**Product**
A screw-together tracked rover kit for schools. It has a gripper that lifts, a distance sensor held high and a floor sensor for following lines.

**Who needs it, and why**
- Teachers of pupils from 10 years up, for lessons in building and programming.
- Pupils take it apart and rebuild it as other vehicles, so parts must be reusable.

**Goals and targets**
- Volume: 20,000 kits a year.
- Factory cost: 60 US dollars or less, without packaging.
- Storage: fits a classroom tray of 370 x 230 mm inside, with 220 mm under the shelf, gripper in any position.
- Mass: 1.4 kg or less.
- Payload: 0.1 kg, picked up from the floor and lifted at least 50 mm. Typical objects are an empty 66 mm drinks can, a 40 mm ball and a 25 mm cube.
- Speed: at least 0.5 m/s on the flat.
- Slope: climbs a 25 degree ramp with its payload.
- Abuse: a pupil leans a hand on the body, between the tracks, with 100 N.
- Running time: one 45-minute lesson of mixed use. Recharges within four hours.
- Build: two 90-minute lessons with hand tools, no solder and no glue.

**Must fit**
- The schools' construction sets: M4 screws, holes on an 8 mm grid.
- Charging from any USB-C supply.
- The controller, with screen and buttons, must also work in the hand, off the rover.

**Environment**
- Indoors and dry, on table tops, hard floors and short carpet.

**Maker**
- A maker of educational electronics, with assembly lines and the usual regional suppliers for metal, plastics, rubber, castings, machining, printing, finishing, circuit boards, motors and hardware.

## Design

**What the brief asks in newtons**

I plan for a rover of 1.3 kg carrying 0.1 kg. On a 25 degree ramp that needs 1.4 x 9.81 x sin 25 = 5.8 N of pull, and starting at 2 m/s² adds 2.8 N. The hand on top is the heaviest load: 100 N down through the case, chassis and track frames. The gripper hangs ahead of the tracks, so tipping forward sets how hard the rover may brake.

**A folded chassis between two track frames**

A moulded tub could be cheap at 20,000 a year, but its screw holes wear when pupils rebuild it. I choose a chassis of 2 mm 5052 aluminium, 90 mm wide, with 4.1 mm holes for M4. It is pierced and blanked, then folded on a brake. The brackets are pressed from the same alloy. The cost aim rules out milled brackets and favours repeats: one 120 degree angle bracket is used five times, in the neck and both jaws.

Each track frame is a 3 mm side plate, joined to the chassis by one 2.5 mm channel bracket above the motor and by a front tie that both frames share. The gearbox hangs under the bracket's web. Two tongues in notches of the chassis wall set the frame's height and tilt, so pupils need not measure.

**Tracks and drives**

Plastic links at the tread's pitch would mean 35 pieces a side to join. I choose an endless band of natural rubber, compression moulded round a core. Fine teeth inside it mesh with 90-tooth acetal wheels, and two rows of lugs keep it on. It is moulded 1.1 % short, which gives about 3.6 N in each run. The slack run therefore stays taut up to about 7.2 N of pull. A slot at the idler takes up later creep. The idler turns on a turned brass bush, clamped to the side plate.

Each drive wheel sits directly on a bought gearmotor of 0.147 N m and 200 rpm.

- Pull: 2 x 0.147 / 0.02975 m = 9.9 N, against 8.6 N for a loaded start on the ramp.
- Speed: 90 teeth x 2.077 mm x 200 / 60 = 0.62 m/s.
- Peak: 0.21 N m gives 7.1 N a track, too close to the 7.2 N that the track's tension allows, as rubber varies and relaxes. Measured tracks must settle the idler's setting or a lower current limit.
- Shaft: a hand on the body's edge, beside a drive wheel, puts about 73 N on it, 19 mm from the motor's face. That is 1.4 N m, or about 130 MPa in the flattened steel shaft.

**Lifting without tilting**

The lift turns through 94 degrees. A gripper fixed rigidly to the arm would turn as far and tip its load out. It would also need about 0.28 N m with the arm level, since the payload is 140 mm from the axis and the 175 g gripper about 85 mm. The servo is rated at 0.2 N m.

So two 3 mm arm plates carry the gripper on a 4 mm shaft, and two 2 mm links keep it level. The servo now feels the weight only at the 41 mm arm: 0.275 x 9.81 x 0.041 = 0.11 N m, plus a little for the arms. The wrist turns in polymer bushes, and the links in plain holes with nylon spacers. The lower U bracket lands on the sensor bracket as a metal stop before the gripper can hit the floor.

**One moving jaw**

Two geared jaws would centre the object but add gears and pivots. The cost aim favours one jaw on a yoke round the servo's two horns, with the other screwed to the servo's case. The same servo does both jobs.

The jaws open to about 100 mm. At the front nuts, 56 mm along the moving jaw from the servo's axis, 0.2 N m presses with 3.6 N. With friction of 0.6 on a rubber band and 0.17 on bare nuts, that holds 2.8 N; the payload weighs 1 N. The jaw shells are ABS, with two rubber bands round each.

**Seeing over the gripper**

With the lift fully up, the arm plates reach 138 mm above the floor. The sensor's eyes stand at 181 mm, so they look over them. The head sits on two angle brackets, which lean back and then bring it upright.

A servo to turn the head is tempting. But with all four drives stalled the cell already gives 6.8 A. Another stalled servo takes 0.8 A at 5 V, about 1.2 A more at the cell, and the cell is rated for 7.5 A. The neck stays rigid.

The post and the gripper's beam are sawn from one 24 x 8 mm 6063 extrusion.

**Power, controller and cables**

One protected 18650 cell of 2,500 mAh lies crosswise in a smoked polycarbonate case on the deck. Full rated load takes 6.0 A, which empties it in 25 minutes. A 45-minute lesson therefore allows an average of 3.3 A. Charging at 1 A takes about three hours.

The controller has its own case and plugs into a 2 x 7 pin socket. Two unevenly spaced pegs let it seat one way round only. Off the rover, USB-C feeds it.

The case stands on 11 mm legs, and the servo leads run beneath it. The grip servo's lead crosses the lift and the wrist in free loops. Motor cables go round the rear wall, and a four-core bus serves the head and then the floor sensor.

**How it goes together**

The factory closes the controller, battery case, head and floor sensor, so pupils neither solder nor glue. They:

1. Screw the battery case, post and floor sensor to the chassis.
2. Add the arms and gripper.
3. Screw the front tie under the chassis, bolt on the track frames, fit the drive wheels and screw the strap under the motors.
4. Plug in the controller and cables.
5. Stretch the tracks on last.

To change the cell, the controller and the battery case must come off, because the case's screws are underneath.

**Where a leaning hand goes**

With the two channel brackets alone, everything would pass through them. With the hand in the middle, each would take 50 N x 44 mm = 2.2 N m. Across its two screw holes the flange has 17.8 mm of 2.5 mm sheet, which gives about 120 MPa. At the case's side edge, 41 mm off the middle, one side takes 73 N, or about 175 MPa. The alloy yields near 190 MPa, and the rover's own weight and a hand far forward add to the stress. That would leave no margin, and thicker brackets would only pass the bending on to the 2 mm chassis walls. So two pieces of sheet join the track frames across the rover.

The front tie, 24 mm wide and 3 mm thick, runs under the chassis from one side plate to the other, and the chassis walls stand on it. With the rover's weight, a hand on a front corner of the case puts 79 N on one side. That is 79 N x 44 mm = 3.5 N m, or about 97 MPa in the tie. Its holes at the side plates are 4.5 mm wide, so the tongues still set the frames.

A hand on a rear corner loads the two sides with 3.5 and 1.5 N m. There a flat 2 mm strap, screwed under both gearboxes, keeps the frames from spreading. It pulls on both alike, with about 90 N, and so takes the mean of 2.5 N m off each side. That leaves 1.0 N m in each channel bracket, or about 55 MPa.

**Check against the brief**

- Size: met. At most 337 x 208 x 194 mm, with the arms level and the moving jaw's tip straight ahead.
- Mass: estimated at 1.2 to 1.3 kg; to be weighed.
- Payload: the lift and grip forces suffice by calculation; to be tested. The 25 mm cube is the weak case, as the lower nuts overlap only its top few millimetres. If it slips, the fixed jaw needs a lower pad.
- Lift height: met, about 58 mm from the pick-up position.
- Speed: met at rated motor speed, 0.62 m/s.
- Ramp: pull suffices; grip on the surface is to be tested.
- Floors: 11 mm clear under the floor sensor; turning on short carpet is untested.
- Hand load: met by calculation in the metal, also on the case's corners, with about 97 MPa in the front tie and 55 MPa in the channel brackets against a yield near 190 MPa; to be tested. The plastic case is still to be worked out, and the joystick, 6 mm above its roof, needs a guard.
- Running time: to be tested. Charging: about three hours, to be tested.
- Building time: to be tested. No solder or glue: met. Reuse: the threads in the plastic gearboxes and servos need a wear test, and metal inserts if they fail.
- M4 on the 8 mm grid: met by the brackets, arm plates and beams, with holes 8 or 16 mm apart. The battery case misses it: its screws, 82 mm apart lengthwise, must move to 80 mm. The side plates and chassis walls keep it only within groups of holes, which must be lined up on one grid. USB-C: the socket sits on the controller's board, behind the opening in its case; to be tested. Hand-held use: planned, but only on a USB-C lead, as the controller has no cell of its own; the buyer must say whether that will do.
- Cost: not costed; parts must be priced against the 60 dollars before release. Pressed sheet, repeated brackets, one servo type, one extrusion and one moving jaw serve it.

Three more points stay open. The head must not be leaned on: 100 N there would bend the neck, as 2.1 N m across 11.7 mm of 2 mm sheet gives about 270 MPa. It needs 3 mm brackets, for about 120 MPa. Loaded, the rover is estimated to tip forward at 3.8 m/s², so the controller ramps every start and stop at 2 m/s², and the rover must go down steep ramps backward. Forward, it tips at about 21 degrees even at rest, so weight must move rearward. The lift has no brake and may sink when switched off; if so, it needs a spring.

design.py (build123d, millimetres) builds the pieces and their assembly, and ends with product, the parts list, where each made piece names the folder of its shop programs. Its other words: bodies: what moves as one, the first standing still; joins: how the copies of a body hold; joints: a tree, each at 0 in the pose drawn; holds_by: the pair that keeps a setting, or hand, or load; stops: copies that meet at the end of a range; loops: pins that close a linkage; couples: gears, screws, belts and cables; followers: pushed along until they touch; rolls: how it runs on the floor; cables: drawn only; order: each copy with the way it comes from, and how far; show: about six seconds of the product at work; along: threaded on before the wire is fixed; yearly: how many are made in a year; spec: the ratings, loads, sizes and flows of such a product; drives: what moves each axis; tools: tool points with their payload. Part 1 of 2:

FILE: design.py
"""Tracked educational with a lifting gripper and a raised ultrasonic head. It drives toward -y; its left side is +x."""

import math
from collections import defaultdict

from build123d import *


# The construction system
grid = 8
hole_d = 4.1  # M4 clearance
strip_w = 3 * grid
sheet_t = 2  # every bend has an inner radius of one thickness
thin_t = 1.5
plate_t = 3
plate_w = 25
corner_r = 2
beam_t = 8
beam_groove = 4
angle_bend = 60
first_row = 8.5  # from a bracket's outer corner to its first holes
mid_row = first_row + grid
last_row = mid_row + grid
u_w = 30
spacer_l = 10
standoff_thread = 6  # its stud, and its tapped hole
fork_play = 0.15  # on each side, between a folded fork and what it spans
draft = 1
shut_off = 3  # the lean of a window's edges, where one half of a mould shuts on the other

# Chassis
chassis_w = 90
chassis_h = 32
deck_l = 120
deck_z = 74
ear_r = 12
ear_y = -8
fin = [(118, -32), (143, -12), (143, 8), (138, 8), (122, -8)]  # y and height above the deck
rear_wall_w = 48
lip_l = 16
lip_holes = (-2 * grid, 0, 2 * grid)
anvil_d = 11  # the room under a clinch nut
face_rows = (-8, -24)
face_columns = (-3 * grid, -grid, grid, 3 * grid)
side_rows = (-10, -18, -26)

# Tracks
wheel_r = 29
wheel_w = 8
wheel_ring_d = 6.8
wheel_teeth = 90
track_w = 30
band_t = 1.5
run_teeth = 58
track_teeth = 2 * run_teeth + wheel_teeth
tooth_pitch = 2 * math.pi * (wheel_r + band_t / 2) / wheel_teeth  # of the fitted track, in the middle of its band, where bending leaves it as it is
wheelbase = run_teeth * tooth_pitch
# The track, of 70 Shore A, is drawn free, this far inside the wheels' tips. They stretch it by 1.1 % to their own pitch, with 3.6 N in each run:
# the slack run stays taut up to 7.3 N of pull, against 7.1 N at peak torque
track_tight = 0.75
track_r = wheel_r - track_tight
free_pitch = tooth_pitch - 2 * math.pi * track_tight / track_teeth
treads = 35
tread_h = 2
tread_rows = [(0, tread_h, -1.3), (4, tread_h, -0.5), (12.5, 1.5, 1), (14.5, 0.3, 1)]  # from the middle: height, chevron offset
sipes = [(1.3, 1.7), (4.8, 1.65), (10.5, 1.3)]  # fine grooves across each tread, from the middle: height of the floor
lug_h = 3.5
track_x = 89
axle_z = track_r + band_t + tread_h
idler_y = -30
drive_y = idler_y + wheelbase
side_x = 70
upright_at = 41
upright_h = 71.5
hub_d = 10
hub_l = 14  # from the drive wheel's middle to its hub's end
journal_d = 6
wheel_play = 0.2
idler_travel = (-2.5, 1.5)  # in its slot, to set the track's tension
mount_t, mount_h, mount_row = 2.5, 15, 10  # the motor bracket, from its underside
mount_span = side_x - chassis_w / 2
mount_w, mount_l = 26, 60  # its flange on the chassis, and its web
mount_ear, mount_ear_w = 24, 12  # its ears on the side plate, from its middle: the rear screw's head stands outside the track's bend
mount_tongue, mount_tongue_w, tongue_play = 19, 6, 0.1  # its tongues in the chassis' wall, from its middle
strap_columns = (mount_span / 2 - side_x, side_x - mount_span / 2)  # the gearboxes' lower threads
tie_rows = (deck_z - chassis_h - axle_z, deck_z - chassis_h - axle_z + grid)  # from the front tie's top down to two holes of the side plate
washer_t, wave_t = 0.8, 0.5

# Gearmotor, from its shaft and mounting face
gearbox = (-36, 17, 22)  # front, rear, thickness
motor_face_holes = -24
motor_side_holes = (4, -mount_span / 2)  # middle of the pair, depth
can_at = -22
can_end = -52
shaft_d, shaft_flats, shaft_l = 5.5, 3.7, 13
mount_y, mount_z = drive_y + motor_side_holes[0], axle_z + plate_w / 2

# Post, neck and head
post_l = 96
post_top = 138
post_back = -spacer_l
post_front = post_back - beam_t
neck_gap = 5
neck_reach = 19
neck_screw_z = post_top - 3 * grid
head_w, head_h, head_t = 57, 26, 9
head_seam = 5.3
head_wall = 1.5
head_board_t = 1
tab_drop = 17.5  # from the eyes down to the two screws
tab_h, tab_root, tab_tip = 10.5, 36, 24
eye_x = 16
barrel_d, barrel_l = 21.5, 10.5
ring_d, ring_bore = 17, 11
ring_step = 1.2  # room for the lamps
ring_flange_r = ring_d / 2 + 0.6
ring_flat = ring_flange_r - 0.45  # on the flange: it keeps the gate's stub 0.5 off the barrel
head_port = (24, 2)
head_screw_y = 7.5

# Servos, from the shaft
servo_nose, servo_tail, servo_w, servo_h = 10, 26, 20, 26.2
servo_holes = (6, 14, 22)
servo_cap_hole = 16
horn_gap = 0.3
horn_face = 16
horn_screw = 6
studs = [(0, grid), (0, -grid), (-grid, 0)]

# Lift and gripper
arm_tilt = 14
arm_pin = (5 * grid, grid)
arm_holes = range(-3, 7)
link_l = math.hypot(*arm_pin)
link_w = 10
carrier_l = 64
carrier_pitch = 2
lower_pin = (-grid, -6 * grid)  # on the carrier, from its upper shaft
lift_range = (-25, 69)  # at its lower end the carrier lands on the sensor bracket
yoke_reach, yoke_w, yoke_web, yoke_hole = 24, 18, 11, 15.5
yoke_side = yoke_w / 2 + 2 * sheet_t
yoke_turn = 51
grip_range = (-yoke_turn, 36)  # from 103 mm open to shut
jaw_t = 2.5
jaw_panel = (-19, 12, 32)  # rear, front, height
jaw_ribs = [(-25, 19, 21, 23.5, 3), (-17, 14.5, 21, 26, 9.5), (0, 14.5, 21, 26, 9.5), (12, 14.5, 20.5, 25, 8), (28, 18.5, 20, 21.5, 2.6)]  # x, inner foot, crest, outer foot, height
jaw_hollows = [(-21, 19.8, 21.2, 22.6, 1), (-16.5, 17.2, 21, 24, 6.3), (0, 17.2, 21, 24, 6.3), (12, 17, 20.5, 23, 5), (21, 18.6, 20, 21.4, 1)]
band_places = (-12.8, -1.5)
band_seat = 25
jaw_ledge = (15, 17, 6.5)  # inner and outer face, height: over these the bands stand 2 proud of the screws' ends
pivot_spacer_l = 5
pivot_l = 55
pivot_play = 0.1
link_x = u_w / 2 + pivot_spacer_l + 2 * pivot_play
collar_d, collar_l = 8, 5
wrist_bush_d, wrist_bush_l, wrist_flange_d, wrist_flange_t = 5.5, 3, 9.5, 0.75

# Floor sensor
sensor_l, sensor_w, sensor_h = 78, 22, 7.5
sensor_wall = 1.5
sensor_y, sensor_z = -39, 11
sensor_holes = [(-grid, 1.5), (grid, 1.5)]
sensor_screws = [(-33, 1.5), (33, 1.5)]
sensor_eyes = [(x, -6.5) for x in (-27, -9, 9, 27)]
sensor_ports = (-21, 21)
sensor_recess = 3.6
hanger_z = sensor_z + sensor_h + spacer_l
hanger_front, hanger_rear, hanger_h, hanger_tab = -52.2, -24, 32, 26

# Battery shield, from the middle of its seam
shield_w, shield_l, shield_r = 84, 100, 6
shield_wall = 1.6
shield_cove = shield_wall / 2  # in the lid's inside corners
shield_y = 55
tray_h, leg_h = 6, 11
seam_z = deck_z + leg_h + tray_h
ledge_h, bay_h, roof_h = 6, 8.8, 22.2
roof_w, roof_rear = 52, 14.2
shield_screws = [(x, y) for x in (-32, 32) for y in (-41, 41)]
roof_inserts = [(x, y - 20) for x in (-grid, grid) for y in (-grid, grid)]
screw_seat = 3.5
insert_hole = 5.1  # at its mouth, drafted to the insert's catalogue hole of 5
case_screws = [(0, -40), (-34, 28), (34, 28)]  # close the shield from below
case_seat, case_pilot = -3.6, 6.5  # their heads' seats and their holes' ends
spigot_d, spigot_play = 3.6, 0.2  # the lid's, in the board
clinch_d = 5.4  # the hole of an M4 clinch nut
shield_posts = [(-28, -19), (28, -19), (0, -19), (-10, 38), (14, 38)]
board_t = 1.6
board_gap = 0.4
cell_d, cell_l, cell_x, cell_y = 18.6, 69, -1.5, 2.6  # a protected 18650 cell
cell_room_d, cell_room_l = 19.4, 71.2  # for cells up to 19 x 70
pad_t, pad_squeezed = 1, 0.7  # the foam under it
bay_y = 32
pegs, peg_d, peg_play = (-22, 26), 4.8, 0.3  # unevenly spaced, so that the controller seats one way round only
header_l, header_w, header_h = 18, 5, 8.5  # 2 x 7 pins at 2.54 mm
header_pitch = 2.54
header_key = (2, -0.5)  # in pitches: pin 11 is left out and its hole is plugged, so a controller that is turned round stops before a pin touches
port_sizes = {"Motor": (13.9, 4.8, 7.6), "Plain motor": (5.9, 4.8, 7.6), "Servo": (7.9, 4.8, 7.6), "Bus": (6.8, 3.4, 4.7), "Head": (6.8, 3.4, 4.7), "Cell": (12.6, 4.4, 9.9)}  # width, height, depth: JST PH, PicoBlade, Micro-Fit 3.0
plug_sizes = {kind: (size[0] - 0.6, 3) for kind, size in port_sizes.items()} | {"Cell": (9.8, 7)}  # width, and length outside the socket
port_x = shield_w / 2 - shield_wall - board_gap
port_y = shield_l / 2 - shield_wall - board_gap
shield_ports = {"EM1": ("Motor", -2.5, port_y, 180), "EM2": ("Motor", -18, port_y, 180), "M1": ("Plain motor", 19.5, port_y, 180), "M2": ("Plain motor", 11, port_y, 180),
                "S1": ("Servo", port_x, -10.5, 90), "S2": ("Servo", port_x, -19.5, 90), "S3": ("Servo", -port_x, -10.5, -90), "S4": ("Servo", -port_x, -19.5, -90),
                "BUS": ("Bus", -port_x, -30, -90)}  # kind, middle of the mouth, turn
port_windows = [("EM1", "EM2"), ("M1", "M2"), ("S1", "S2"), ("S3", "S4"), ("BUS", "BUS")]
port_room = 0.5
switch_y = -30.5
switch_size = (8.6, 4.4, 4.4)  # width, depth, height
cell_port = (25, -17.4)  # the middle of its mouth
cell_peg = (cell_port[0], cell_port[1] + 4.6)

# Controller, from the middle of its underside
pad_l, pad_w, pad_h, pad_r = 84, 35, 13, 2.5
pad_wall = 1.2
pad_seam = 4.6
pad_board_t = 1.2
pad_screws = [(x, y) for x in (-37.5, 37.5) for y in (-13, 13)]
screen_x, screen_window = -1, 27.5  # 1.44 inch
screen = (34, 30, 2.6)
stick_x = 29
stem_w, stem_top = 3.2, 17.5
button_x, button_y, button_w = -26.5, 7, 7.5
key_h, key_travel, button_play = 5, 0.25, 0.4
sense_holes = [(22.5, -12), (18, -12)]
speaker, speaker_at = (12, 6, 2.25), (27, 9.6)  # a CUI CMR-12062S-67
speaker_contacts, speaker_gap = [(x, -2.3) for x in (-5.4, 5.4)], 0.2  # its spring contacts, and their height when pressed onto the board
speaker_rib, speaker_play = 1, 0.1  # the lid's ribs that hold it
usb_y, home_y = 4, -6
usb_window = (9.8, 3.8)  # for a USB-C receptacle
usb_mouth = 0.3 - pad_l / 2  # a USB-C plug seats fully with the mouth 0.45 deep at most
usb_size = (8.94, 7.3, 3.2)  # width, depth, height

tapping_pilot = 1.75  # for 2.2 mm tapping screws


def sin(a):
    return math.sin(math.radians(a))


def cos(a):
    return math.cos(math.radians(a))


def tan(a):
    return math.tan(math.radians(a))


def spots(columns, rows):
    return [(x, y) for x in columns for y in rows]


three = (-grid, 0, grid)
pair = (-grid, grid)
low = (Align.CENTER, Align.CENTER, Align.MIN)
high = (Align.CENTER, Align.CENTER, Align.MAX)


# ---------------------------------------------------------------- sheet metal

def bend(start, width, angle, t):
    """The bend that leaves a sheet along the x of start and turns toward its z, and the plane of the next leg."""
    centre, x, z = start.origin + start.z_dir * 2 * t, start.x_dir, start.z_dir
    with BuildPart() as knee:
        with BuildSketch(Plane(start.origin + z * t / 2, start.y_dir, x)):
            Rectangle(width, t)
        revolve(axis=Axis(centre, -start.y_dir), revolution_arc=angle)
    inward = z * cos(angle) - x * sin(angle)
    return knee.part, Plane(centre - inward * 2 * t, x * cos(angle) + z * sin(angle), inward)


def leg(length, width, holes, radius=corner_r, d=hole_d):
    """A pierced leg from x = 0, with its far corners rounded."""
    with BuildSketch() as face:
        Rectangle(length, width, align=(Align.MIN, Align.CENTER))
        fillet(face.vertices().group_by(Axis.X)[-1], radius)
        with Locations(*holes):
            Circle(d / 2, mode=Mode.SUBTRACT)
    return face.sketch


def bracket(angle, first_rows, second_rows):
    """Two legs of three holes across; the rows are measured from the outer corner."""
    back = 2 * sheet_t * tan(angle / 2)
    knee, second = bend(Plane((back, 0, 0), (-1, 0, 0), (0, 0, 1)), strip_w, angle, sheet_t)
    with BuildPart() as part:
        add(knee)
        for plane, rows in ((Plane.XY.shift_origin((back, 0, 0)), first_rows), (second, second_rows)):
            extrude(plane * leg(rows[-1] + grid / 2 - back, strip_w, spots([r - back for r in rows], three)), sheet_t)
    return part.part


bracket_rows = [first_row, mid_row, last_row]


def make_l_bracket():
    return bracket(90, bracket_rows, bracket_rows)


def make_angle_bracket():
    return bracket(angle_bend, bracket_rows, bracket_rows)


def make_neck_bracket():
    return bracket(90, bracket_rows, [neck_reach - grid, neck_reach])


def make_motor_bracket():
    """A channel from the chassis' wall at x = 0 to the side plate; the gearbox hangs under its web.
    The wall stands on its two tongues and its outer edge lies on the side plate, so they set the track frame's height and tilt."""
    back = 2 * mount_t
    with BuildPart() as part:
        with BuildSketch() as web:
            with Locations((mount_span / 2, 0)):
                Rectangle(mount_span - 2 * back, mount_l)
                with Locations(*spots([0], pair)):
                    Circle(hole_d / 2, mode=Mode.SUBTRACT)
            with Locations(*spots([back], (-mount_tongue, mount_tongue))):
                Rectangle(back + sheet_t + 1.5, mount_tongue_w, align=(Align.MAX, Align.CENTER))
            with Locations((mount_span - back, 0)):
                Rectangle(back + plate_t, 2 * (mount_ear - plate_t) - mount_ear_w, align=(Align.MIN, Align.CENTER))
            ends = web.vertices().group_by(Axis.X)
            fillet(ends[0] + ends[-1], 1.5)
        extrude(amount=mount_t)
        for x, y, side, width, holes in ((back, 0, -1, mount_w, pair), *[(mount_span - back, y, 1, mount_ear_w, [0]) for y in (-mount_ear, mount_ear)]):
            knee, flange = bend(Plane((x, y, 0), (side, 0, 0), (0, 0, 1)), width, 90, mount_t)
            add(knee)
            extrude(flange * leg(mount_h - back, width, spots([mount_row - back], holes)), mount_t)
    return part.part


def make_u_bracket():
    """One corner hole of each wall takes a wrist bush."""
    back = 2 * thin_t
    with BuildPart() as part:
        with BuildSketch():
            Rectangle(u_w - 2 * back, strip_w)
            with Locations(*spots(three, three)):
                Circle(hole_d / 2, mode=Mode.SUBTRACT)
        extrude(amount=thin_t)
        for side in (1, -1):
            knee, wall = bend(Plane((side * (u_w / 2 - back), 0, 0), (side, 0, 0), (0, 0, 1)), strip_w, 90, thin_t)
            add(knee)
            with BuildSketch(wall):
                add(leg(3.5 * grid - back, strip_w, spots([k * grid - back for k in (1, 2, 3)], three)))
                with Locations((3 * grid - back, side * grid)):
                    Circle(wrist_bush_d / 2, mode=Mode.SUBTRACT)
            extrude(amount=thin_t)
    return part.part


def make_sensor_bracket():
    """Hangs the floor sensor under the post, and carries the links' fixed shaft; its walls' front edges stop the lift. Its y is the robot's."""
    back, middle = 2 * thin_t, (hanger_front + hanger_rear) / 2
    root = post_front - back
    with BuildPart() as part:
        with BuildSketch():
            with Locations((0, root)):
                Rectangle(u_w - 2 * back, root - hanger_front, align=(Align.CENTER, Align.MAX))
            with Locations(*[(x, y + sensor_y) for x, y in sensor_holes], (0, sensor_holes[0][1] + sensor_y)):
                Circle(hole_d / 2, mode=Mode.SUBTRACT)
        extrude(amount=thin_t)
        for side in (1, -1):
            knee, wall = bend(Plane((side * (u_w / 2 - back), middle, 0), (side, 0, 0), (0, 0, 1)), hanger_rear - hanger_front, 90, thin_t)
            add(knee)
            holes = [(link_root.Z - hanger_z - back, side * (link_root.Y - k * grid - middle)) for k in (0, 1)]
            extrude(wall * leg(hanger_h - back, hanger_rear - hanger_front, holes), thin_t)
        knee, tab = bend(Plane((0, root, 0), (0, 1, 0), (0, 0, 1)), strip_w, 90, thin_t)
        add(knee)
        extrude(tab * leg(hanger_tab - back, strip_w, spots([deck_z + face_rows[1] - hanger_z - back], pair)), thin_t)
    return part.part


def make_servo_cradle():
    back, inside = 2 * thin_t, servo_h / 2 + fork_play - thin_t
    lug_x, lug_w = 4.5, 15
    with BuildPart() as part:
        with BuildSketch():
            Rectangle(strip_w, 2 * inside)
            with Locations(*spots(pair, pair)):
                Circle(hole_d / 2, mode=Mode.SUBTRACT)
        extrude(amount=thin_t)
        for side in (1, -1):
            knee, lug = bend(Plane((lug_x, side * inside, 0), (0, side, 0), (0, 0, 1)), lug_w, 90, thin_t)
            add(knee)
            hole = (thin_t + servo_w / 2 - back, side * (lug_x - servo_cap_hole + servo_holes[1]))
            extrude(lug * leg(thin_t + servo_w - back, lug_w, [hole], d=2.7), thin_t)
    return part.part


def make_yoke():
    """Spans the servo's two horns; its side flange carries the moving jaw."""
    back = 2 * sheet_t
    inside, pivot = horn_face + fork_play - sheet_t, yoke_reach - back
    aside, taper = (yoke_w - yoke_web) / 2, 25
    with BuildPart() as part:
        with BuildSketch():
            with Locations((-aside, 0)):
                Rectangle(yoke_web, 2 * inside)
        extrude(amount=sheet_t)
        for side in (1, -1):
            knee, plane = bend(Plane((-aside, side * inside, 0), (0, side, 0), (0, 0, 1)), yoke_web, 90, sheet_t)
            add(knee)
            with BuildSketch(plane):
                edge, axis = side * yoke_web / 2, -side * aside
                with BuildLine():
                    rim = Polyline((pivot, edge), (0, edge), (0, -edge), (3, -edge), (pivot - yoke_w / 2 * sin(taper), axis - side * yoke_w / 2 * cos(taper)))
                    ThreePointArc(rim @ 1, (pivot + yoke_w / 2, axis), rim @ 0)
                make_face()
                with Locations((pivot, axis)):
                    Circle(2, mode=Mode.SUBTRACT)
                    with Locations((0, horn_screw), (0, -horn_screw)):
                        Circle(1.35, mode=Mode.SUBTRACT)
                with Locations((9, 0)):
                    SlotOverall(10, 3.5, mode=Mode.SUBTRACT)
            extrude(amount=sheet_t)
        knee, flange = bend(Plane((-yoke_w / 2, 0, 0), (-1, 0, 0), (0, 0, 1)), strip_w, 90, sheet_t)
        add(knee)
        extrude(flange * leg(pivot - yoke_hole + grid / 2, strip_w, spots([pivot - yoke_hole], pair)), sheet_t)
    return part.part


def make_chassis():
    """The deck's top is z = 0 and the front face y = 0."""
    back, down = 2 * sheet_t, (0, 0, -1)
    flat_w, flat_l, wall_h = chassis_w - 2 * back, deck_l - 2 * back, chassis_h - 2 * back
    ear_z = ear_r - chassis_h
    with BuildSketch() as wall:
        with BuildLine():
            top = Polyline((ear_y, ear_z + ear_r), (back, ear_z + ear_r), (back, -back), (deck_l - back, -back), (deck_l - back, fin[-1][1]), *fin[::-1], (ear_y, -chassis_h))
            ThreePointArc(top @ 1, (ear_y - ear_r, ear_z), top @ 0)
        make_face()
        fillet([v for v in wall.vertices() if v.X > deck_l - back + 1], corner_r)
        with Locations((ear_y, ear_z)):
            Circle(4, mode=Mode.SUBTRACT)
            with PolarLocations(grid, 8):
                Circle(hole_d / 2, mode=Mode.SUBTRACT)
        with Locations(*spots([13 + k * grid for k in range(4)], side_rows), (51, -18), (59, -10), (59, -26), (67, -18)):
            Circle(hole_d / 2, mode=Mode.SUBTRACT)
        with Locations(*spots([mount_y + y for y in pair], [mount_z + mount_row - deck_z]), (112, -18), (112, -10), (124, -21), (139, 1.5)):
            Circle(hole_d / 2, mode=Mode.SUBTRACT)
        with Locations(*spots((mount_y - mount_tongue, mount_y + mount_tongue), [mount_z + mount_t - deck_z])):
            Rectangle(mount_tongue_w + 2 * tongue_play, grid, align=(Align.CENTER, Align.MAX), mode=Mode.SUBTRACT)
        with Locations((77, -16)):
            SlotOverall(12, 9, rotation=90, mode=Mode.SUBTRACT)
        with Locations((134, -9.5)):
            SlotOverall(16, hole_d, rotation=50, mode=Mode.SUBTRACT)
    with BuildPart() as part:
        with BuildSketch():
            with Locations((0, deck_l / 2)):
                Rectangle(flat_w, flat_l)
            with Locations(*[(x, y + shield_y) for x, y in shield_screws]):
                Circle(clinch_d / 2, mode=Mode.SUBTRACT)
            with Locations(*spots((-24, 24), (36, 72))):
                SlotOverall(28, hole_d, rotation=90, mode=Mode.SUBTRACT)
            with Locations((0, 36)):
                RectangleRounded(13, 24, corner_r, mode=Mode.SUBTRACT)
            with Locations((0, 88)):
                RectangleRounded(30, 24, corner_r, mode=Mode.SUBTRACT)
            with Locations((0, 16), (0, 56), (0, 108)):
                Circle(hole_d / 2, mode=Mode.SUBTRACT)
        extrude(amount=-sheet_t)
        for side in (1, -1):
            add(bend(Plane((side * flat_w / 2, deck_l / 2, 0), (side, 0, 0), down), flat_l, 90, sheet_t)[0])
            extrude(Plane.YZ.offset(side * (chassis_w - sheet_t) / 2) * wall.sketch, sheet_t / 2, both=True)
        knee, face = bend(Plane((0, back, 0), (0, -1, 0), down), flat_w, 90, sheet_t)
        add(knee)
        with BuildSketch(face):
            Rectangle(wall_h, flat_w, align=(Align.MIN, Align.CENTER))
            with Locations(*spots([-z - back for z in face_rows], face_columns)):
                Circle(hole_d / 2, mode=Mode.SUBTRACT)
            with BuildLine():
                smile = ThreePointArc((10.5, -10), (14, 0), (10.5, 10), mode=Mode.PRIVATE)
            SlotArc(smile, 4, mode=Mode.SUBTRACT)
        extrude(amount=sheet_t)
        knee, lip = bend(face.shift_origin(face.origin + face.x_dir * wall_h), flat_w, 90, sheet_t)
        add(knee)
        with BuildSketch(lip):
            add(leg(lip_l - back, flat_w, spots([7], lip_holes)))
            x, y = shield_screws[0]
            with Locations(*[(y + shield_y + anvil_d / 2 - back, side * (x - anvil_d / 2)) for side in (1, -1)]):
                RectangleRounded(2 * anvil_d, 2 * anvil_d, corner_r, mode=Mode.SUBTRACT)
        extrude(amount=sheet_t)
        knee, rear = bend(Plane((0, deck_l - back, 0), (0, 1, 0), down), flat_w, 90, sheet_t)
        add(knee)
        with BuildSketch(rear):
            half = [(0, flat_w / 2), (4, flat_w / 2), (wall_h - 3, rear_wall_w / 2), (wall_h, rear_wall_w / 2)]
            Polygon(*[(x, -y) for x, y in half], *half[::-1], align=None)
            with Locations((wall_h / 2, 0)):
                RectangleRounded(12, 24, 3, mode=Mode.SUBTRACT)
        extrude(amount=sheet_t)
        knee, lip = bend(rear.shift_origin(rear.origin + rear.x_dir * wall_h), rear_wall_w, 90, sheet_t)
        add(knee)
        extrude(lip * leg(lip_l - back, rear_wall_w, spots([7], lip_holes)), sheet_t)
    return part.part


def make_front_tie():
    """Runs under the chassis from one side plate to the other, with its ends folded down; the chassis stands on its face at z = 0."""
    back = 2 * plate_t
    with BuildPart() as part:
        with BuildSketch():
            Rectangle(2 * (side_x - back), strip_w)
            with Locations(*spots(lip_holes[::2], [0])):
                Circle(hole_d / 2, mode=Mode.SUBTRACT)
        extrude(amount=plate_t)
        for side in (1, -1):
            knee, end = bend(Plane((side * (side_x - back), 0, 0), (side, 0, 0), (0, 0, 1)), strip_w, 90, plate_t)
            add(knee)
            extrude(end * leg(tie_rows[-1] + grid / 2 - back, strip_w, [(row - back, 0) for row in tie_rows], d=4.5), plate_t)  # wide holes: the motor brackets' tongues set the track frames
    return part.part


def make_motor_strap():
    """Joins the two gearboxes from below, so that the track frames can't spread under a load."""
    with BuildPart() as part:
        with BuildSketch():
            RectangleRounded(2 * side_x - grid, strip_w, corner_r)
            with Locations(*spots(strap_columns, pair)):
                Circle(hole_d / 2, mode=Mode.SUBTRACT)
        extrude(amount=sheet_t)
    return part.part


def make_side_plate():
    """From the idler's axis."""
    ears = spots((mount_y - idler_y - mount_ear, mount_y - idler_y + mount_ear), [plate_w / 2])
    holes = [*spots((0, grid), pair), *spots((21, upright_at), three), (upright_at - grid, 0), (upright_at + grid, 0), *spots((65, 81), (-grid / 2, grid / 2)),
             *spots([wheelbase + motor_face_holes], pair), *spots([upright_at + x for x in three], (39, 59, 67)), (upright_at, 49), *[(x, y + mount_row) for x, y in ears]]
    with BuildPart() as part:
        with BuildSketch() as face:
            with Locations((-grid, 0)):
                Rectangle(grid + mount_y - idler_y + mount_l / 2, plate_w, align=(Align.MIN, Align.CENTER))
            with Locations((upright_at, 0)):
                Rectangle(plate_w, upright_h, align=(Align.CENTER, Align.MIN))
            with Locations(*ears):
                Rectangle(mount_ear_w, mount_h, align=(Align.CENTER, Align.MIN))
            fillet(face.vertices(), corner_r)
            with Locations(*holes):
                Circle(hole_d / 2, mode=Mode.SUBTRACT)
            with Locations((sum(idler_travel) / 2, 0)):
                SlotCenterToCenter(idler_travel[1] - idler_travel[0], hole_d, mode=Mode.SUBTRACT)
            with Locations((wheelbase, 0)):
                Circle(4.5, mode=Mode.SUBTRACT)
        extrude(amount=plate_t)
    return part.part


def make_arm_plate():
    with BuildPart() as part:
        with BuildSketch():
            with Locations(((arm_holes[0] + arm_holes[-1]) * grid / 2, 0)):
                RectangleRounded(len(arm_holes) * grid + 1, plate_w, corner_r)
                with GridLocations(grid, grid, len(arm_holes), 3):
                    Circle(hole_d / 2, mode=Mode.SUBTRACT)
        extrude(amount=plate_t)
    return part.part


def make_link():
    with BuildPart() as part:
        with BuildSketch():
            with Locations((link_l / 2, 0)):
                SlotCenterToCenter(link_l, link_w)
            with Locations((0, 0), (link_l, 0)):
                Circle(hole_d / 2, mode=Mode.SUBTRACT)
        extrude(amount=sheet_t)
    return part.part


def make_cable_keeper():
    with BuildPart() as part:
        with BuildSketch():
            RectangleRounded(grid, strip_w, corner_r)
            with Locations(*spots([0], three)):
                Circle(hole_d / 2, mode=Mode.SUBTRACT)
        extrude(amount=sheet_t)
    return part.part


# ---------------------------------------------------------------- beams and the bush

def beam_section():
    """24 x 8, with a screw groove in its -y face."""
    with BuildSketch() as section:
        Rectangle(strip_w, beam_t)
        with Locations((0, -beam_t / 2)):
            Rectangle(beam_groove, beam_groove, align=(Align.CENTER, Align.MIN), mode=Mode.SUBTRACT)
        fillet(section.vertices(), 0.5)
    return section.sketch


def beam_rows(length):
    return [-z for z in range(grid, length, 2 * grid)]


def beam(length, tapped):
    """It hangs from z = 0."""
    with BuildPart() as part:
        extrude(beam_section(), -length)
        with BuildSketch(Plane.XZ):
            with Locations(*spots(pair, beam_rows(length))):
                Circle(hole_d / 2)
        extrude(amount=beam_t, both=True, mode=Mode.SUBTRACT)
        if tapped:
            with Locations(*spots(pair, [0])):
                Hole(2, grid)  # tapped M4, into the first cross hole
    return part.part


def make_post():
    return beam(post_l, True)


def make_carrier_beam():
    return beam(carrier_l, False)


bush_collar = track_x - wheel_w / 2 - wheel_play - side_x - plate_t
bush_l = bush_collar + wheel_w + 2 * wheel_play
bush_d, bush_bore, bush_chamfer = 8, 4.2, 0.3


def make_idler_bush():
    with BuildPart() as part:
        Cylinder(bush_d / 2, bush_collar, align=low)
        Cylinder(journal_d / 2, bush_l, align=low)
        rims = part.edges().filter_by(GeomType.CIRCLE).group_by(Axis.Z)
        chamfer(rims[0] + rims[-1], bush_chamfer)
        Cylinder(bush_bore / 2, bush_l, align=low, mode=Mode.SUBTRACT)
    return part.part


# ---------------------------------------------------------------- wheels and track

def disc(d, at=(0, 0)):
    with BuildSketch() as face:
        with Locations(at):
            Circle(d / 2)
    return face.sketch


def pin(d, z0, z1, at=(0, 0), taper=draft):
    """A drafted round from z0, where it is d across, narrowing toward z1."""
    with BuildPart() as part:
        extrude(Plane.XY.offset(z0) * disc(d, at), z1 - z0, taper=taper)
    return part.part


def slab(length, width, radius, z0, z1, at=(0, 0), taper=draft):
    """A drafted block from z0, where it has these sizes, narrowing toward z1."""
    with BuildPart() as part:
        for z in (z0, z1):
            less = abs(z - z0) * tan(taper)
            with BuildSketch(Plane.XY.offset(z)):
                with Locations(at):
                    RectangleRounded(length - 2 * less, width - 2 * less, radius - less) if radius else Rectangle(length - 2 * less, width - 2 * less)
        loft(ruled=True)
    return part.part


def eased(room, end, radius=0.5):
    """A shell's hollow with the corners of its floor (end 0) or roof (-1) rounded."""
    with BuildPart() as part:
        add(room)
        fillet(part.edges().group_by(Axis.Z)[end], radius)
    return part.part


def lead_in(d, z, inward):
    """The chamfer at the mouth of a bore that runs up (1) or down (-1) from z."""
    return pin(d + 0.8, z, z + inward * 1.4, taper=45)


def wheel_blank():
    """Toothed rim, central web, and a ring round each hole of the grid but the four next to the hub."""
    rim, web = 2.7, 2
    step = 360 / wheel_teeth
    tooth = [(wheel_r, -0.17), (wheel_r, 0.17), (wheel_r - 0.7, 0.3), (wheel_r - 0.7, 0.7)]
    holes = [(i * grid, j * grid) for i in range(-2, 3) for j in range(-2, 3) if 1 < i * i + j * j < 8]
    with BuildPart() as part:
        with BuildSketch():
            Polygon(*[(r * cos((k + f) * step), r * sin((k + f) * step)) for k in range(wheel_teeth) for r, f in tooth], align=None)
        extrude(amount=wheel_w / 2, both=True)
        for side in (1, -1):
            with BuildSketch(Plane.XY.offset(side * web / 2)):
                Circle(wheel_r - rim)
                Circle(hub_d / 2, mode=Mode.SUBTRACT)
                with Locations(*holes):
                    Circle(wheel_ring_d / 2, mode=Mode.SUBTRACT)
            extrude(amount=side * wheel_w, mode=Mode.SUBTRACT)
        with Locations(*holes, *spots(pair, [0]), *spots([0], pair)):
            Hole(hole_d / 2)
    return part.part


def make_idler_wheel():
    with BuildPart() as part:
        add(wheel_blank())
        Hole((journal_d + wheel_play) / 2)
        add([lead_in(journal_d + wheel_play, side * wheel_w / 2, -side) for side in (1, -1)], mode=Mode.SUBTRACT)
    return part.part


def motor_shaft_section(more=0):
    with BuildSketch() as section:
        Circle((shaft_d + more) / 2)
        Rectangle(2 * shaft_d, shaft_flats + more, mode=Mode.INTERSECT)
    return section.sketch


hub_floor = side_x + shaft_l - track_x
hub_seat = hub_floor + 4


def hub_recess():
    return pin(6.4, hub_seat, wheel_w, taper=-draft)


def make_drive_wheel():
    with BuildPart() as part:
        add(wheel_blank())
        add(pin(hub_d, -wheel_w / 2, -hub_l))
        extrude(Plane.XY.offset(hub_floor) * motor_shaft_section(0.1), -hub_l, mode=Mode.SUBTRACT)
        add([hub_recess(), lead_in(shaft_d + 0.1, -hub_l, 1)], mode=Mode.SUBTRACT)
        Hole(1.35)
    return part.part


def on_loop(k):
    """The place on the band's inner face, k pitches from the middle of one end: x along the band, y outward."""
    middle_r = track_r + band_t / 2
    quarter = math.pi * middle_r / 2
    half, along = divmod(k * free_pitch, 2 * quarter + wheelbase)
    run = min(max(along - quarter, 0), wheelbase)
    return Rot(0, 0, 180 * half) * Pos(run - wheelbase / 2, 0) * Rot(0, 0, 90 - math.degrees((along - run) / middle_r)) * Pos(0, track_r)


def make_track():
    """An endless band: grooved chevron treads outside; fine teeth between two rows of guide lugs inside."""
    with BuildPart() as tread:
        for z, height, lead in [(-z, h, c) for z, h, c in tread_rows[:0:-1]] + tread_rows:
            with BuildSketch(Plane.XY.offset(z)):
                Polygon((-5.4, band_t / 2), (5.4, band_t / 2), (lead + 2.7, band_t + height), (lead - 2.7, band_t + height), align=None)
        loft(ruled=True)
        with Locations(*[(0, band_t + floor, side * z) for z, floor in sipes for side in (1, -1)]):
            Box(2 * grid, tread_h, 0.6, align=(Align.CENTER, Align.MIN, Align.CENTER), mode=Mode.SUBTRACT)
    with BuildPart() as lug:
        for y, length, width in ((0.3, 7.5, 4.5), (-lug_h, 3, 2)):
            with BuildSketch(Plane.XZ.offset(-y)):
                with Locations((0, wheel_w / 2 + 0.3 + (0.3 - y) / 8)):
                    Rectangle(length, width, align=(Align.CENTER, Align.MIN))
        loft(ruled=True)
        mirror(about=Plane.XY)
    with BuildPart() as tooth:
        with BuildSketch():
            Polygon((-0.62, 0.2), (-0.3, -0.6), (0.3, -0.6), (0.62, 0.2), align=None)
        extrude(amount=wheel_w / 2, both=True)
    with BuildPart() as part:
        with BuildSketch():
            SlotCenterToCenter(wheelbase, 2 * (track_r + band_t))
            SlotCenterToCenter(wheelbase, 2 * track_r, mode=Mode.SUBTRACT)
        extrude(amount=track_w / 2, both=True)
        with Locations(*[on_loop((k + 0.25) * track_teeth / treads) for k in range(treads)]):
            add([tread.part, *lug.solids()])
        with Locations(*[on_loop(k + 0.5) for k in range(track_teeth)]):
            add(tooth.part)
    return part.part


# ---------------------------------------------------------------- jaws

def jaw_ridges(rows, land):
    """The two ridges along a jaw shell, or with land = 0 the hollows under them."""
    with BuildPart() as part:
        for x, inner, crest, outer, height in rows:
            flanks = [(outer - 0.05, land), (crest + 0.6, height), (crest - 0.6, height), (inner + 0.05, land)] if land else [(crest + 0.5, height), (crest - 0.5, height)]
            with BuildSketch(Plane.YZ.offset(x)):
                Polygon((inner, 0), (outer, 0), *flanks, align=None)
        loft(ruled=True)
        mirror(about=Plane.XZ)
    return part.part


def make_jaw_shell():
    """x toward the tip, z outward from the bracket."""
    rear, front, height = jaw_panel
    with BuildPart() as part:
        with BuildSketch():
            with Locations((rear, 0)):
                Rectangle(front - rear, height, align=(Align.MIN, Align.CENTER))
            Polygon((rear, -5), (-10.5, -2.5), (-10.5, 2.5), (rear, 5), align=None, mode=Mode.SUBTRACT)
            with Locations(*spots(pair, pair)):
                Circle(2.15, mode=Mode.SUBTRACT)
        extrude(amount=jaw_t)
        add(jaw_ridges(jaw_ribs, 2))
        add(jaw_ridges(jaw_hollows, 0), mode=Mode.SUBTRACT)
        inner, outer, height = jaw_ledge
        add([slab(band_places[1] - band_places[0] + 5, outer - inner, 0, 0, -height, (sum(band_places) / 2, side * (inner + outer) / 2)) for side in (1, -1)])
        add([slab(1.6, 4, 0, 0, 6, at, -draft) for at in spots(band_places, (-band_seat - 2, band_seat + 2))], mode=Mode.SUBTRACT)
    return part.part


def make_rubber_band():
    """Stretched round a jaw shell and over its ledges, where it is the face that grips."""
    _, _, crest, outer, height = jaw_ribs[1]
    flank = 2 + (outer - 0.05 - band_seat) * (height - 2) / (outer - 0.65 - crest)
    half = [(jaw_ledge[1] - jaw_ledge[2] * tan(draft), -jaw_ledge[2]), (band_seat, 0), (band_seat, flank), (crest + 0.6, height)]
    with BuildPart() as part:
        with BuildSketch(Plane.YZ):
            loop = Polygon(*half, *[(-y, z) for y, z in half[::-1]], align=None)
            offset(amount=1)
            add(loop, mode=Mode.SUBTRACT)
        extrude(amount=0.6, both=True)
    return part.part


# ---------------------------------------------------------------- head: x across, y up, z forward from its back

eyes = spots((-eye_x, eye_x), [0])
tab_holes = spots(pair, [-tab_drop])
head_seats = [(0, -grid), *spots((-24.5, 24.5), (-9.3, 9.3))]  # the board's
head_board_z = head_seam + head_board_t
barrel_top = head_t + barrel_l


def head_outline(less):
    half = [(tab_tip / 2, -head_h / 2 - tab_h), (tab_root / 2, -head_h / 2), (head_w / 2, -head_h / 2), (head_w / 2, head_h / 2)]
    with BuildSketch() as face:
        Polygon(*half, *[(-x, y) for x, y in half[::-1]], align=None)
        fillet(face.vertices(), 4.5)
        if less:
            offset(amount=-less)
    return face.sketch


def head_slab(less, z):
    """The head's outline less a wall, drafted from the seam to z."""
    with BuildPart() as part:
        loft([Plane.XY.offset(head_seam) * head_outline(less), Plane.XY.offset(z) * head_outline(less + abs(z - head_seam) * tan(draft))], ruled=True)
    return part.part


def head_front_body():
    with BuildPart() as part:
        add(head_slab(0, head_t))
        fillet(part.edges().group_by(Axis.Z)[-1], 1)
        add([pin(barrel_d, head_t - 1, barrel_top, at) for at in eyes])
        fillet(part.edges().group_by(Axis.Z)[-1], 0.6)
    return part.part


def head_recesses():
    return [pin(8.2, head_t - 1, head_t + 1, at, -draft) for at in tab_holes]


def make_head_front():
    with BuildPart() as room:
        add(eased(head_slab(head_wall, head_t - head_wall), -1))
        add([pin(barrel_d - 2 * head_wall, head_seam, barrel_top - head_wall, at) for at in eyes])
        add([pin(10.5, head_t, head_seam, at) for at in tab_holes], mode=Mode.SUBTRACT)
        add([pin(2.4, head_t, head_board_z, at) for at in head_seats], mode=Mode.SUBTRACT)
    with BuildPart() as part:
        add(head_front_body())
        add(room.part, mode=Mode.SUBTRACT)
        add(pin(4.6, head_t - 1, head_wall + 0.5, (0, head_screw_y)))
        add(pin(tapping_pilot, head_wall, head_t - 1.2, (0, head_screw_y), 0), mode=Mode.SUBTRACT)
        add(head_recesses(), mode=Mode.SUBTRACT)
        with Locations(*eyes):
            Hole(ring_d / 2 + 0.15)
        with Locations(*tab_holes):
            Hole(2.15)
    return part.part


def head_back_body():
    with BuildPart() as part:
        add(head_slab(0, 0))
        fillet(part.edges().group_by(Axis.Z)[0], 1)
    return part.part


def head_windows():
    return [slab(10, 8.5, 0, head_seam, 0, (side * (head_port[0] + 2.3), head_port[1]), shut_off) for side in (1, -1)]


def make_head_back():
    with BuildPart() as room:
        add(eased(head_slab(head_wall, head_wall), 0))
        add([pin(7, 0, head_seam, at) for at in tab_holes], mode=Mode.SUBTRACT)
        add([pin(2.4, 0, head_seam, at) for at in head_seats], mode=Mode.SUBTRACT)
        add(pin(4.6, 0, head_wall + 0.5, (0, head_screw_y)), mode=Mode.SUBTRACT)
    with BuildPart() as part:
        add(head_back_body())
        add(room.part, mode=Mode.SUBTRACT)
        add(head_windows(), mode=Mode.SUBTRACT)
        add([pin(4.4, head_seam, 0, at, 0.5) for at in tab_holes], mode=Mode.SUBTRACT)
        with Locations((0, head_screw_y)):
            Hole(1.2)
    return part.part


def make_light_ring():
    """From the board's face: its skirt stands on the board, the lamps shine up into its step."""
    top = barrel_top - head_board_z
    shoulder = top - head_wall - 0.25
    with BuildPart() as part:
        with BuildSketch(Plane.XZ):
            Polygon((ring_bore / 2 - 0.2, 0), (6.5, 0), (6.55, ring_step), (ring_flange_r, ring_step), (ring_flange_r - 0.15, shoulder), (ring_d / 2, shoulder), (ring_d / 2 - 0.05, top), (ring_bore / 2, top), align=None)
        revolve(axis=Axis.Z)
        add(slab(2, ring_d, 0, ring_step, shoulder, (ring_flat + 1, 0), -0.5), mode=Mode.SUBTRACT)
    return part.part


def make_head_board():
    with BuildPart() as part:
        with BuildSketch():
            RectangleRounded(head_w - 2 * head_wall - 0.6, head_h - 2 * head_wall - 0.6, 3)
            with Locations((0, head_screw_y)):
                Circle(2.4, mode=Mode.SUBTRACT)
        extrude(amount=head_board_t)
    return part.part


# ---------------------------------------------------------------- floor sensor

sensor_board_z = sensor_h - board_t
sensor_board_w = sensor_w - 2 * sensor_wall - 0.4


def sensor_body():
    with BuildPart() as part:
        add(slab(sensor_l, sensor_w, 2.5, sensor_h, 0))
        fillet(part.edges().group_by(Axis.Z)[0], 0.8)
    return part.part


def sensor_recesses():
    return [pin(8.5, 0, sensor_recess, at) for at in sensor_holes]


def sensor_windows():
    return [slab(8, 4, 0, sensor_h, 2.2, (x, sensor_w / 2), shut_off) for x in sensor_ports]


def make_sensor_case():
    with BuildPart() as room:
        add(eased(slab(sensor_l - 2 * sensor_wall, sensor_w - 2 * sensor_wall, 1, sensor_h, sensor_wall), 0))
        add([pin(11.4, 0, sensor_board_z, at) for at in sensor_holes] + [pin(4.6, 0, sensor_board_z, at) for at in sensor_screws], mode=Mode.SUBTRACT)
    with BuildPart() as part:
        add(sensor_body())
        add([room.part, *sensor_recesses()], mode=Mode.SUBTRACT)
        add([slab(7, 3.4, 1, sensor_wall, 0, at) for at in sensor_eyes], mode=Mode.SUBTRACT)
        add(sensor_windows(), mode=Mode.SUBTRACT)
        with Locations(*sensor_holes):
            Hole(2.15)
        with Locations(*sensor_screws):
            Hole(tapping_pilot / 2)
    return part.part


def make_sensor_board():
    with BuildPart() as part:
        with BuildSketch():
            RectangleRounded(sensor_l - 2 * sensor_wall - 0.4, sensor_board_w, 1)
            with Locations(*sensor_holes):
                Circle(2.15, mode=Mode.SUBTRACT)
            with Locations(*sensor_screws):
                Circle(1.2, mode=Mode.SUBTRACT)
        extrude(amount=board_t)
    return part.part


# ---------------------------------------------------------------- battery shield

cell_z = pad_squeezed + cell_d / 2


def side_view(points, less):
    """A stretch across the shield with this outline from the side, less a wall. Ridges and valleys are rounded."""
    ridge, valley = (shield_cove + 0.2, shield_cove + less) if less else (2, shield_cove)
    with BuildPart() as part:
        with BuildSketch(Plane.YZ) as face:
            Polygon(*points, align=None)
            if less:
                offset(amount=-less, kind=Kind.INTERSECTION)
            fillet([v for v in face.vertices() if v.Y > bay_h + 1], ridge)
            valleys = [v for v in face.vertices() if 0 < v.Y < bay_h + 1 and abs(v.X) < shield_l / 2]
            if valleys:
                fillet(valleys, valley)
        extrude(amount=shield_w, both=True)
    return part.part


def lid_body(less=0):
    """Ledge, two wings and the raised roof, and behind them the controller's bay. Less a wall it is the hollow, whose corners are rounded."""
    def rear(z):
        return roof_rear - (z - bay_h) * tan(2), z
    wings = [(60, -5), (60, bay_h), rear(bay_h), rear(roof_h - 0.4), (-26, roof_h - 1.6), (-34, ledge_h), (-60, ledge_h), (-60, -5)]
    roof = [rear(-5), rear(roof_h), (-34, roof_h), (-46, 0), (-46, -5)]
    outline = slab(shield_w - 2 * less, shield_l - 2 * less, shield_r - less, 0, roof_h + 1)
    with BuildPart() as middle:
        add(side_view(roof, less))
        add(slab(roof_w - 2 * less, 2 * shield_l, 0, 0, roof_h + 1, taper=4), mode=Mode.INTERSECT)
        if less:
            fillet([e for e in middle.edges() if abs(e.center().X) > 1 and e.center().Z > 1], shield_cove)
    with BuildPart() as part:
        add(side_view(wings, less))
        add(outline, mode=Mode.INTERSECT)
        if less:
            fillet([e for e in part.edges() if min(v.Z for v in e.vertices()) > 1 and (abs(e.center().X) > 1 or abs(e.center().Y) > port_y)], shield_cove)
        add(middle.part)
        if not less:
            fillet(part.edges().sort_by_distance((0, -port_y + grid, ledge_h))[0], shield_cove)  # the roof's foot on the ledge
    return part.part


def lid_recesses():
    """What the lid has from above: the screws' wells, a panel, and the inserts' holes."""
    panel = slab(25, 25, 4, roof_h + 1, roof_h - 0.4, (0, roof_inserts[0][1] + grid))
    return [panel, *[pin(insert_hole, roof_h + 1, roof_h - 7.6, at, 0.6) for at in roof_inserts], *[pin(8.5, bay_h + 1, screw_seat, at) for at in shield_screws]]


def peg_hollows():
    return [pin(2.2, ledge_h, bay_h + 1.6, (x, bay_y)) for x in pegs]


def lid_windows():
    """For the ports and the power switch."""
    with BuildPart() as part:
        for one, other in port_windows:
            (kind, x0, y0, turn), (_, x1, y1, _) = shield_ports[one], shield_ports[other]
            width, height, _ = port_sizes[kind]
            with Locations(Pos((x0 + x1) / 2, (y0 + y1) / 2) * Rot(0, 0, turn)):
                add(slab(math.hypot(x1 - x0, y1 - y0) + width + 2 * port_room, 5, 0, 0, height + port_room, (0, -2), shut_off))
        add(slab(5, 7, 0, 0, 5, (port_x + 2, switch_y), shut_off))
    return part.solids()


def make_shield_lid():
    with BuildPart() as saddles:  # hold the cell down and between its ends
        add([slab(1, 21, 0, 14, roof_h, (x, cell_y), -0.5) for x in (-14, 14)])
        add([slab(1, 8, 0, 14, roof_h, (cell_x + side * (cell_room_l + 1) / 2, cell_y), -2) for side in (1, -1)])
        with Locations((cell_x, cell_y, cell_z + (cell_d - cell_room_d) / 2)):
            Cylinder(cell_room_d / 2, cell_l, rotation=(0, 90, 0), mode=Mode.SUBTRACT)
    with BuildPart() as room:
        add(lid_body(shield_wall))
        width, depth, height = switch_size
        add(slab(depth + 0.5, width + 0.6, 0, 0, height + 0.2, (port_x - depth / 2, switch_y)))  # clears the power switch
        add([pin(7.6, 0, bay_h, at, -draft) for at in shield_screws], mode=Mode.SUBTRACT)
        add([pin(11.2, screw_seat - shield_wall, bay_h, at, -draft) for at in shield_screws], mode=Mode.SUBTRACT)
        add([pin(9, roof_h - 9, roof_h, at, -draft) for at in roof_inserts], mode=Mode.SUBTRACT)
        add([pin(5, 0, roof_h, at, -0.5) for at in case_screws], mode=Mode.SUBTRACT)
        add(saddles.part, mode=Mode.SUBTRACT)
    with BuildPart() as part:
        add(lid_body())
        add([pin(peg_d - peg_play, bay_h, bay_h + 3, (x, bay_y)) for x in pegs])
        add(room.part, mode=Mode.SUBTRACT)
        add([*lid_recesses(), *peg_hollows()], mode=Mode.SUBTRACT)
        add([pin(spigot_d, 0, 0.3 - board_t, at, 5) for at in case_screws])
        add([pin(tapping_pilot + 0.1, -board_t, case_pilot, at, 0.5) for at in case_screws], mode=Mode.SUBTRACT)
        add([pin(4.5, 0, screw_seat, at, 0.5) for at in shield_screws], mode=Mode.SUBTRACT)
        add(slab(header_l + 2, header_w + 2, 1, ledge_h, bay_h + 1, (0, bay_y)), mode=Mode.SUBTRACT)
        add(lid_windows(), mode=Mode.SUBTRACT)
    return part.part


def tray_body():
    with BuildPart() as part:
        add(slab(shield_w, shield_l, shield_r, 0, -tray_h))
        fillet(part.edges().group_by(Axis.Z)[0], 1.5)
        add([pin(8.6, -tray_h, -tray_h - leg_h, at) for at in shield_screws])
        for x, y in shield_screws:
            for turn in (0, 90) if y > 0 else (0, 60, 120):
                with Locations(Pos(x, y) * Rot(0, 0, turn)):
                    add(slab(12 if y > 0 else 14.5, 1.5, 0, -tray_h, -tray_h - leg_h, taper=0.6))
    return part.part


def tray_wells():
    return [pin(4.7, -tray_h, case_seat, at) for at in case_screws]


def make_shield_base():
    with BuildPart() as room:
        add(eased(slab(shield_w - 2 * shield_wall, shield_l - 2 * shield_wall, shield_r - shield_wall, 0, shield_wall - tray_h), 0))
        add([pin(7.8, -tray_h, -board_t, at) for at in shield_screws + case_screws] + [pin(2.4, -tray_h, -board_t, at) for at in shield_posts], mode=Mode.SUBTRACT)
    with BuildPart() as part:
        add(tray_body())
        add(room.part, mode=Mode.SUBTRACT)
        add([pin(4.7, 0, -tray_h - leg_h, at, 0.6) for at in shield_screws], mode=Mode.SUBTRACT)
        add(tray_wells(), mode=Mode.SUBTRACT)
        with Locations(*case_screws):
            Hole(1.2)
    return part.part


def make_shield_board():
    with BuildPart() as part:
        with BuildSketch():
            RectangleRounded(2 * port_x, 2 * port_y, shield_r - shield_wall)
            with Locations(*shield_screws):
                Circle(2.15, mode=Mode.SUBTRACT)
            with Locations(*case_screws):
                Circle((spigot_d + spigot_play) / 2, mode=Mode.SUBTRACT)
            with Locations(cell_peg):  # the cell socket's peg
                Circle(1.5, mode=Mode.SUBTRACT)
            with Locations((port_x - 2.25, switch_y)):  # the switch's lugs
                with GridLocations(1, 8.2, 1, 2):
                    Circle(0.75, mode=Mode.SUBTRACT)
        extrude(amount=board_t)
    return part.part


# ---------------------------------------------------------------- controller

pad_board_z = pad_seam - pad_board_t
pad_board_l = pad_l - 2 * pad_wall - 0.6
pad_roof = pad_h - pad_wall
pad_well = 2.1
speaker_top = pad_seam + speaker_gap + speaker[2]

def button_outline(kind, more=0):
    with BuildSketch() as face:
        if kind == "A":
            RectangleRounded(button_w + 2 * more, button_w + 2 * more, 1.2 + more)
        else:
            RegularPolygon(0.75 * button_w + 2 * more, 3, rotation=180)
            fillet(face.vertices(), 1 + more)
    return face.sketch


buttons = {"A": (button_x, -button_y), "B": (button_x, button_y)}


def pad_lid_body():
    with BuildPart() as part:
        add(slab(pad_l, pad_w, pad_r, pad_seam, pad_h))
        fillet(part.edges().group_by(Axis.Z)[-1], 1)
        add(pin(19, pad_h, pad_h + 0.3, (stick_x, 0), 60))
    return part.part


def pad_windows():
    """For the USB socket and the home button, and the speaker's slots."""
    ports = [slab(4, width, 0, pad_seam, pad_seam + height, (-pad_l / 2, y), shut_off) for y, width, height in ((usb_y, *usb_window), (home_y, 4, 3))]
    return ports + [slab(1.4, 4, 0, pad_seam, pad_seam + 3, (x, pad_w / 2), shut_off) for x in (22, 25, 28)]


def speaker_seat():
    """A notched T of ribs at each end of the speaker: they locate it, and hold its spring contacts down on the board."""
    (length, width, _), (x, y), tip = speaker, speaker_at, pad_seam + 1
    with BuildPart() as part:
        for side in (1, -1):
            add(slab(speaker_rib, width + 2.6, 0, tip, pad_h, (x + side * (length / 2 - 0.8), y), -0.5))
            add(slab(2, speaker_rib, 0, tip, pad_h, (x + side * (length / 2 + 0.3), y), -0.5))
        add(slab(length + 2 * speaker_play, width + 2 * speaker_play, 0, speaker_top, pad_seam, speaker_at, -5), mode=Mode.SUBTRACT)
    return part.solids()


def make_controller_lid():
    with BuildPart() as room:
        add(eased(slab(pad_l - 2 * pad_wall, pad_w - 2 * pad_wall, pad_r - pad_wall, pad_seam, pad_roof), -1, pad_wall / 2))
        add([pin(4.5, pad_seam, pad_h, at, -draft) for at in pad_screws], mode=Mode.SUBTRACT)
        add(speaker_seat(), mode=Mode.SUBTRACT)
    with BuildPart() as part:
        add(pad_lid_body())
        add(room.part, mode=Mode.SUBTRACT)
        add([pin(tapping_pilot + 0.1, pad_seam, pad_roof, at, 0.6) for at in pad_screws], mode=Mode.SUBTRACT)
        with BuildSketch(Plane.XY.offset(pad_roof)):
            with Locations((screen_x, 0)):
                RectangleRounded(screen_window, screen_window, 0.5)
            with Locations((stick_x, 0)):
                Circle(5.5)
            with Locations(*sense_holes):
                Circle(1.25)
            for kind, at in buttons.items():
                with Locations(at):
                    add(button_outline(kind, 0.25))
        extrude(amount=3, mode=Mode.SUBTRACT)
        add(pad_windows(), mode=Mode.SUBTRACT)
    return part.part


def pad_base_body():
    with BuildPart() as part:
        add(slab(pad_l, pad_w, pad_r, pad_seam, 0))
        fillet(part.edges().group_by(Axis.Z)[0], 0.8)
    return part.part


def pad_wells():
    return [pin(4.7, 0, pad_well, at) for at in pad_screws]


def make_controller_base():
    with BuildPart() as room:
        add(eased(slab(pad_l - 2 * pad_wall, pad_w - 2 * pad_wall, pad_r - pad_wall, pad_seam, pad_wall), 0))
        add([slab(9, 9, 3, 0, pad_board_z, (x + math.copysign(1, x), y + math.copysign(1, y))) for x, y in pad_screws], mode=Mode.SUBTRACT)
        add([pin(peg_d + 2.4, 0, pad_board_z, (x, 0)) for x in pegs], mode=Mode.SUBTRACT)
    with BuildPart() as part:
        add(pad_base_body())
        add([room.part, *pad_wells()], mode=Mode.SUBTRACT)
        add(slab(header_l + 2, header_w + 2, 1, pad_wall, 0), mode=Mode.SUBTRACT)
        add(slab(4, usb_window[0], 0, pad_seam, pad_seam - 0.4, (-pad_l / 2, usb_y), 2), mode=Mode.SUBTRACT)
        with Locations(*pad_screws):
            Hole(1.2)
        with Locations(*spots(pegs, [0])):
            Hole(peg_d / 2)
    return part.part


def make_controller_board():
    with BuildPart() as part:
        with BuildSketch():
            RectangleRounded(pad_board_l, pad_w - 2 * pad_wall - 0.6, 1.2)
            with Locations(*pad_screws):
                Circle(1.2, mode=Mode.SUBTRACT)
        extrude(amount=pad_board_t)
    return part.part


button_flange = 1
button_z = pad_roof - button_play - button_flange


def button(kind):
    """From its flange's underside; it rests on the key switch by a pin, with play under the lid."""
    reach = button_z - pad_seam - key_h
    with BuildPart() as part:
        extrude(button_outline(kind, 1), button_flange)
        loft([Plane.XY.offset(button_flange) * button_outline(kind), Plane.XY.offset(3.5) * button_outline(kind, -0.1)], ruled=True)
        fillet(part.edges().group_by(Axis.Z)[-1], 0.5)
        add(pin(2.4, 0, -reach))
    return part.part


def make_button_a():
    return button("A")


def make_button_b():
    return button("B")


stick_z = pad_h + 1.3  # 1 above the lid: the skirt dips 0.6 as the stick tilts
cap_d, cap_brim = 13, 3.7  # the skirt, and the height of the top's widest line
cap_grip = 0.3  # the soft cap is stretched over the stem


def stick_socket():
    with BuildPart() as part:
        Box(stem_w - cap_grip, stem_w - cap_grip, stem_top - stick_z, align=low)
    return part.part


def make_joystick_cap():
    with BuildPart() as part:
        with BuildSketch(Plane.XZ):
            with BuildLine():
                skirt = Polyline((0, 0), (cap_d / 2, 0), (cap_d / 2, 1), (5.2, 1.2))
                waist = ThreePointArc(skirt @ 1, (4.3, 1.9), (4.5, cap_brim - 1))
                brim = ThreePointArc(waist @ 1, (5.5, cap_brim), (4.5, cap_brim + 1))
                Polyline(brim @ 1, (0, cap_brim + 1.3), (0, 0))
            make_face()
        revolve(axis=Axis.Z)
        add(stick_socket(), mode=Mode.SUBTRACT)
    return part.part


# ---------------------------------------------------------------- bought units

motor_face = spots([motor_face_holes], pair)
motor_sides = [(motor_side_holes[0] + x, side) for x in pair for side in (1, -1)]


def make_gearbox():
    front, rear, thick = gearbox
    with BuildPart() as part:
        with Locations(((front + rear) / 2, 0, 0)):
            Box(rear - front, plate_w, thick, align=high)
        fillet(part.edges().filter_by(Axis.Z), 1.5)
        with BuildSketch(Plane.XY.offset(-thick)):
            with Locations((can_at, 0)):
                Circle(12)
                Rectangle(24, 18, mode=Mode.INTERSECT)
        extrude(amount=-6)
        with Locations(*motor_face):
            Hole(2, 7)
        Hole(shaft_d / 2 + 0.05, 16)
        for x, side in motor_sides:
            with Locations(Plane((x, side * plate_w / 2, motor_side_holes[1]), z_dir=(0, side, 0))):
                Hole(2, 7)
    return part.part


def make_motor_can():
    with BuildPart() as part:
        with BuildSketch(Plane.XY.offset(-gearbox[2] - 6)):
            Circle(10.2)
            Rectangle(21, 15.4, mode=Mode.INTERSECT)
        extrude(amount=can_end + gearbox[2] + 8)
        fillet(part.edges().group_by(Axis.Z)[0], 1)
        with Locations((0, 0, can_end)):
            Cylinder(3, 2, align=low)
    return part.part


def make_motor_shaft():
    with BuildPart() as part:
        with Locations((0, 0, 4)):
            Cylinder(shaft_d / 2, 19.9, align=high)
        extrude(motor_shaft_section(), shaft_l)
        with Locations((0, 0, shaft_l)):
            Hole(1.25, 10)
    return part.part


servo_sides = [(x, 1, z) for x in servo_holes for z in pair] + [(servo_holes[2], -1, z) for z in pair]


def make_servo_case():
    with BuildPart() as part:
        with BuildSketch() as face:
            with Locations((-servo_nose, 0)):
                Rectangle(servo_nose + servo_tail, servo_w, align=(Align.MIN, Align.CENTER))
            fillet(face.vertices().group_by(Axis.X)[0], 5)
            fillet(face.vertices().group_by(Axis.X)[-1], 1.6)
        extrude(amount=servo_h / 2, both=True)
        fillet(part.edges().group_by(Axis.Z)[0] + part.edges().group_by(Axis.Z)[-1], thin_t)
        Hole(3.05)
        for x, side, z in servo_sides:
            with Locations(Plane((x, side * servo_w / 2, z), z_dir=(0, side, 0))):
                Hole(2, 7)
        for side in (1, -1):
            with Locations(Plane((servo_cap_hole, 0, side * servo_h / 2), z_dir=(0, 0, side))):
                Hole(1.25, 4.5)
    return part.part


def horns(d):
    with BuildPart() as part:
        Cylinder(3, 2 * horn_face)
        with Locations((0, 0, horn_face)):
            Cylinder(d / 2, horn_face - servo_h / 2 - horn_gap, align=high)
        mirror(about=Plane.XY)
    return part.part


stud_l = 12


def make_lift_horns():
    """Each horn has three fixed M4 studs for an arm plate."""
    with BuildPart() as part:
        add(horns(strip_w))
        with Locations(*[(x, y, side * (horn_face + stud_l / 2)) for x, y in studs for side in (1, -1)]):
            Cylinder(2, stud_l)
    return part.part


def make_grip_horns():
    with BuildPart() as part:
        add(horns(yoke_w))
        rims = part.edges().filter_by(GeomType.CIRCLE).group_by(Axis.Z)
        chamfer(rims[0] + rims[-1], 0.6)
        with Locations((0, horn_screw), (0, -horn_screw)):
            Hole(1.25)
    return part.part


def make_transducer():
    height = 10
    with BuildPart() as part:
        Cylinder(5, height, align=low)
        with BuildSketch(Plane.XY.offset(height)):
            with Locations(Rot(0, 0, 30)):
                with GridLocations(1.8, 1.8, 5, 5):
                    Rectangle(1.3, 1.3)
            Circle(4.5, mode=Mode.INTERSECT)
        extrude(amount=-0.5, mode=Mode.SUBTRACT)
    return part.part
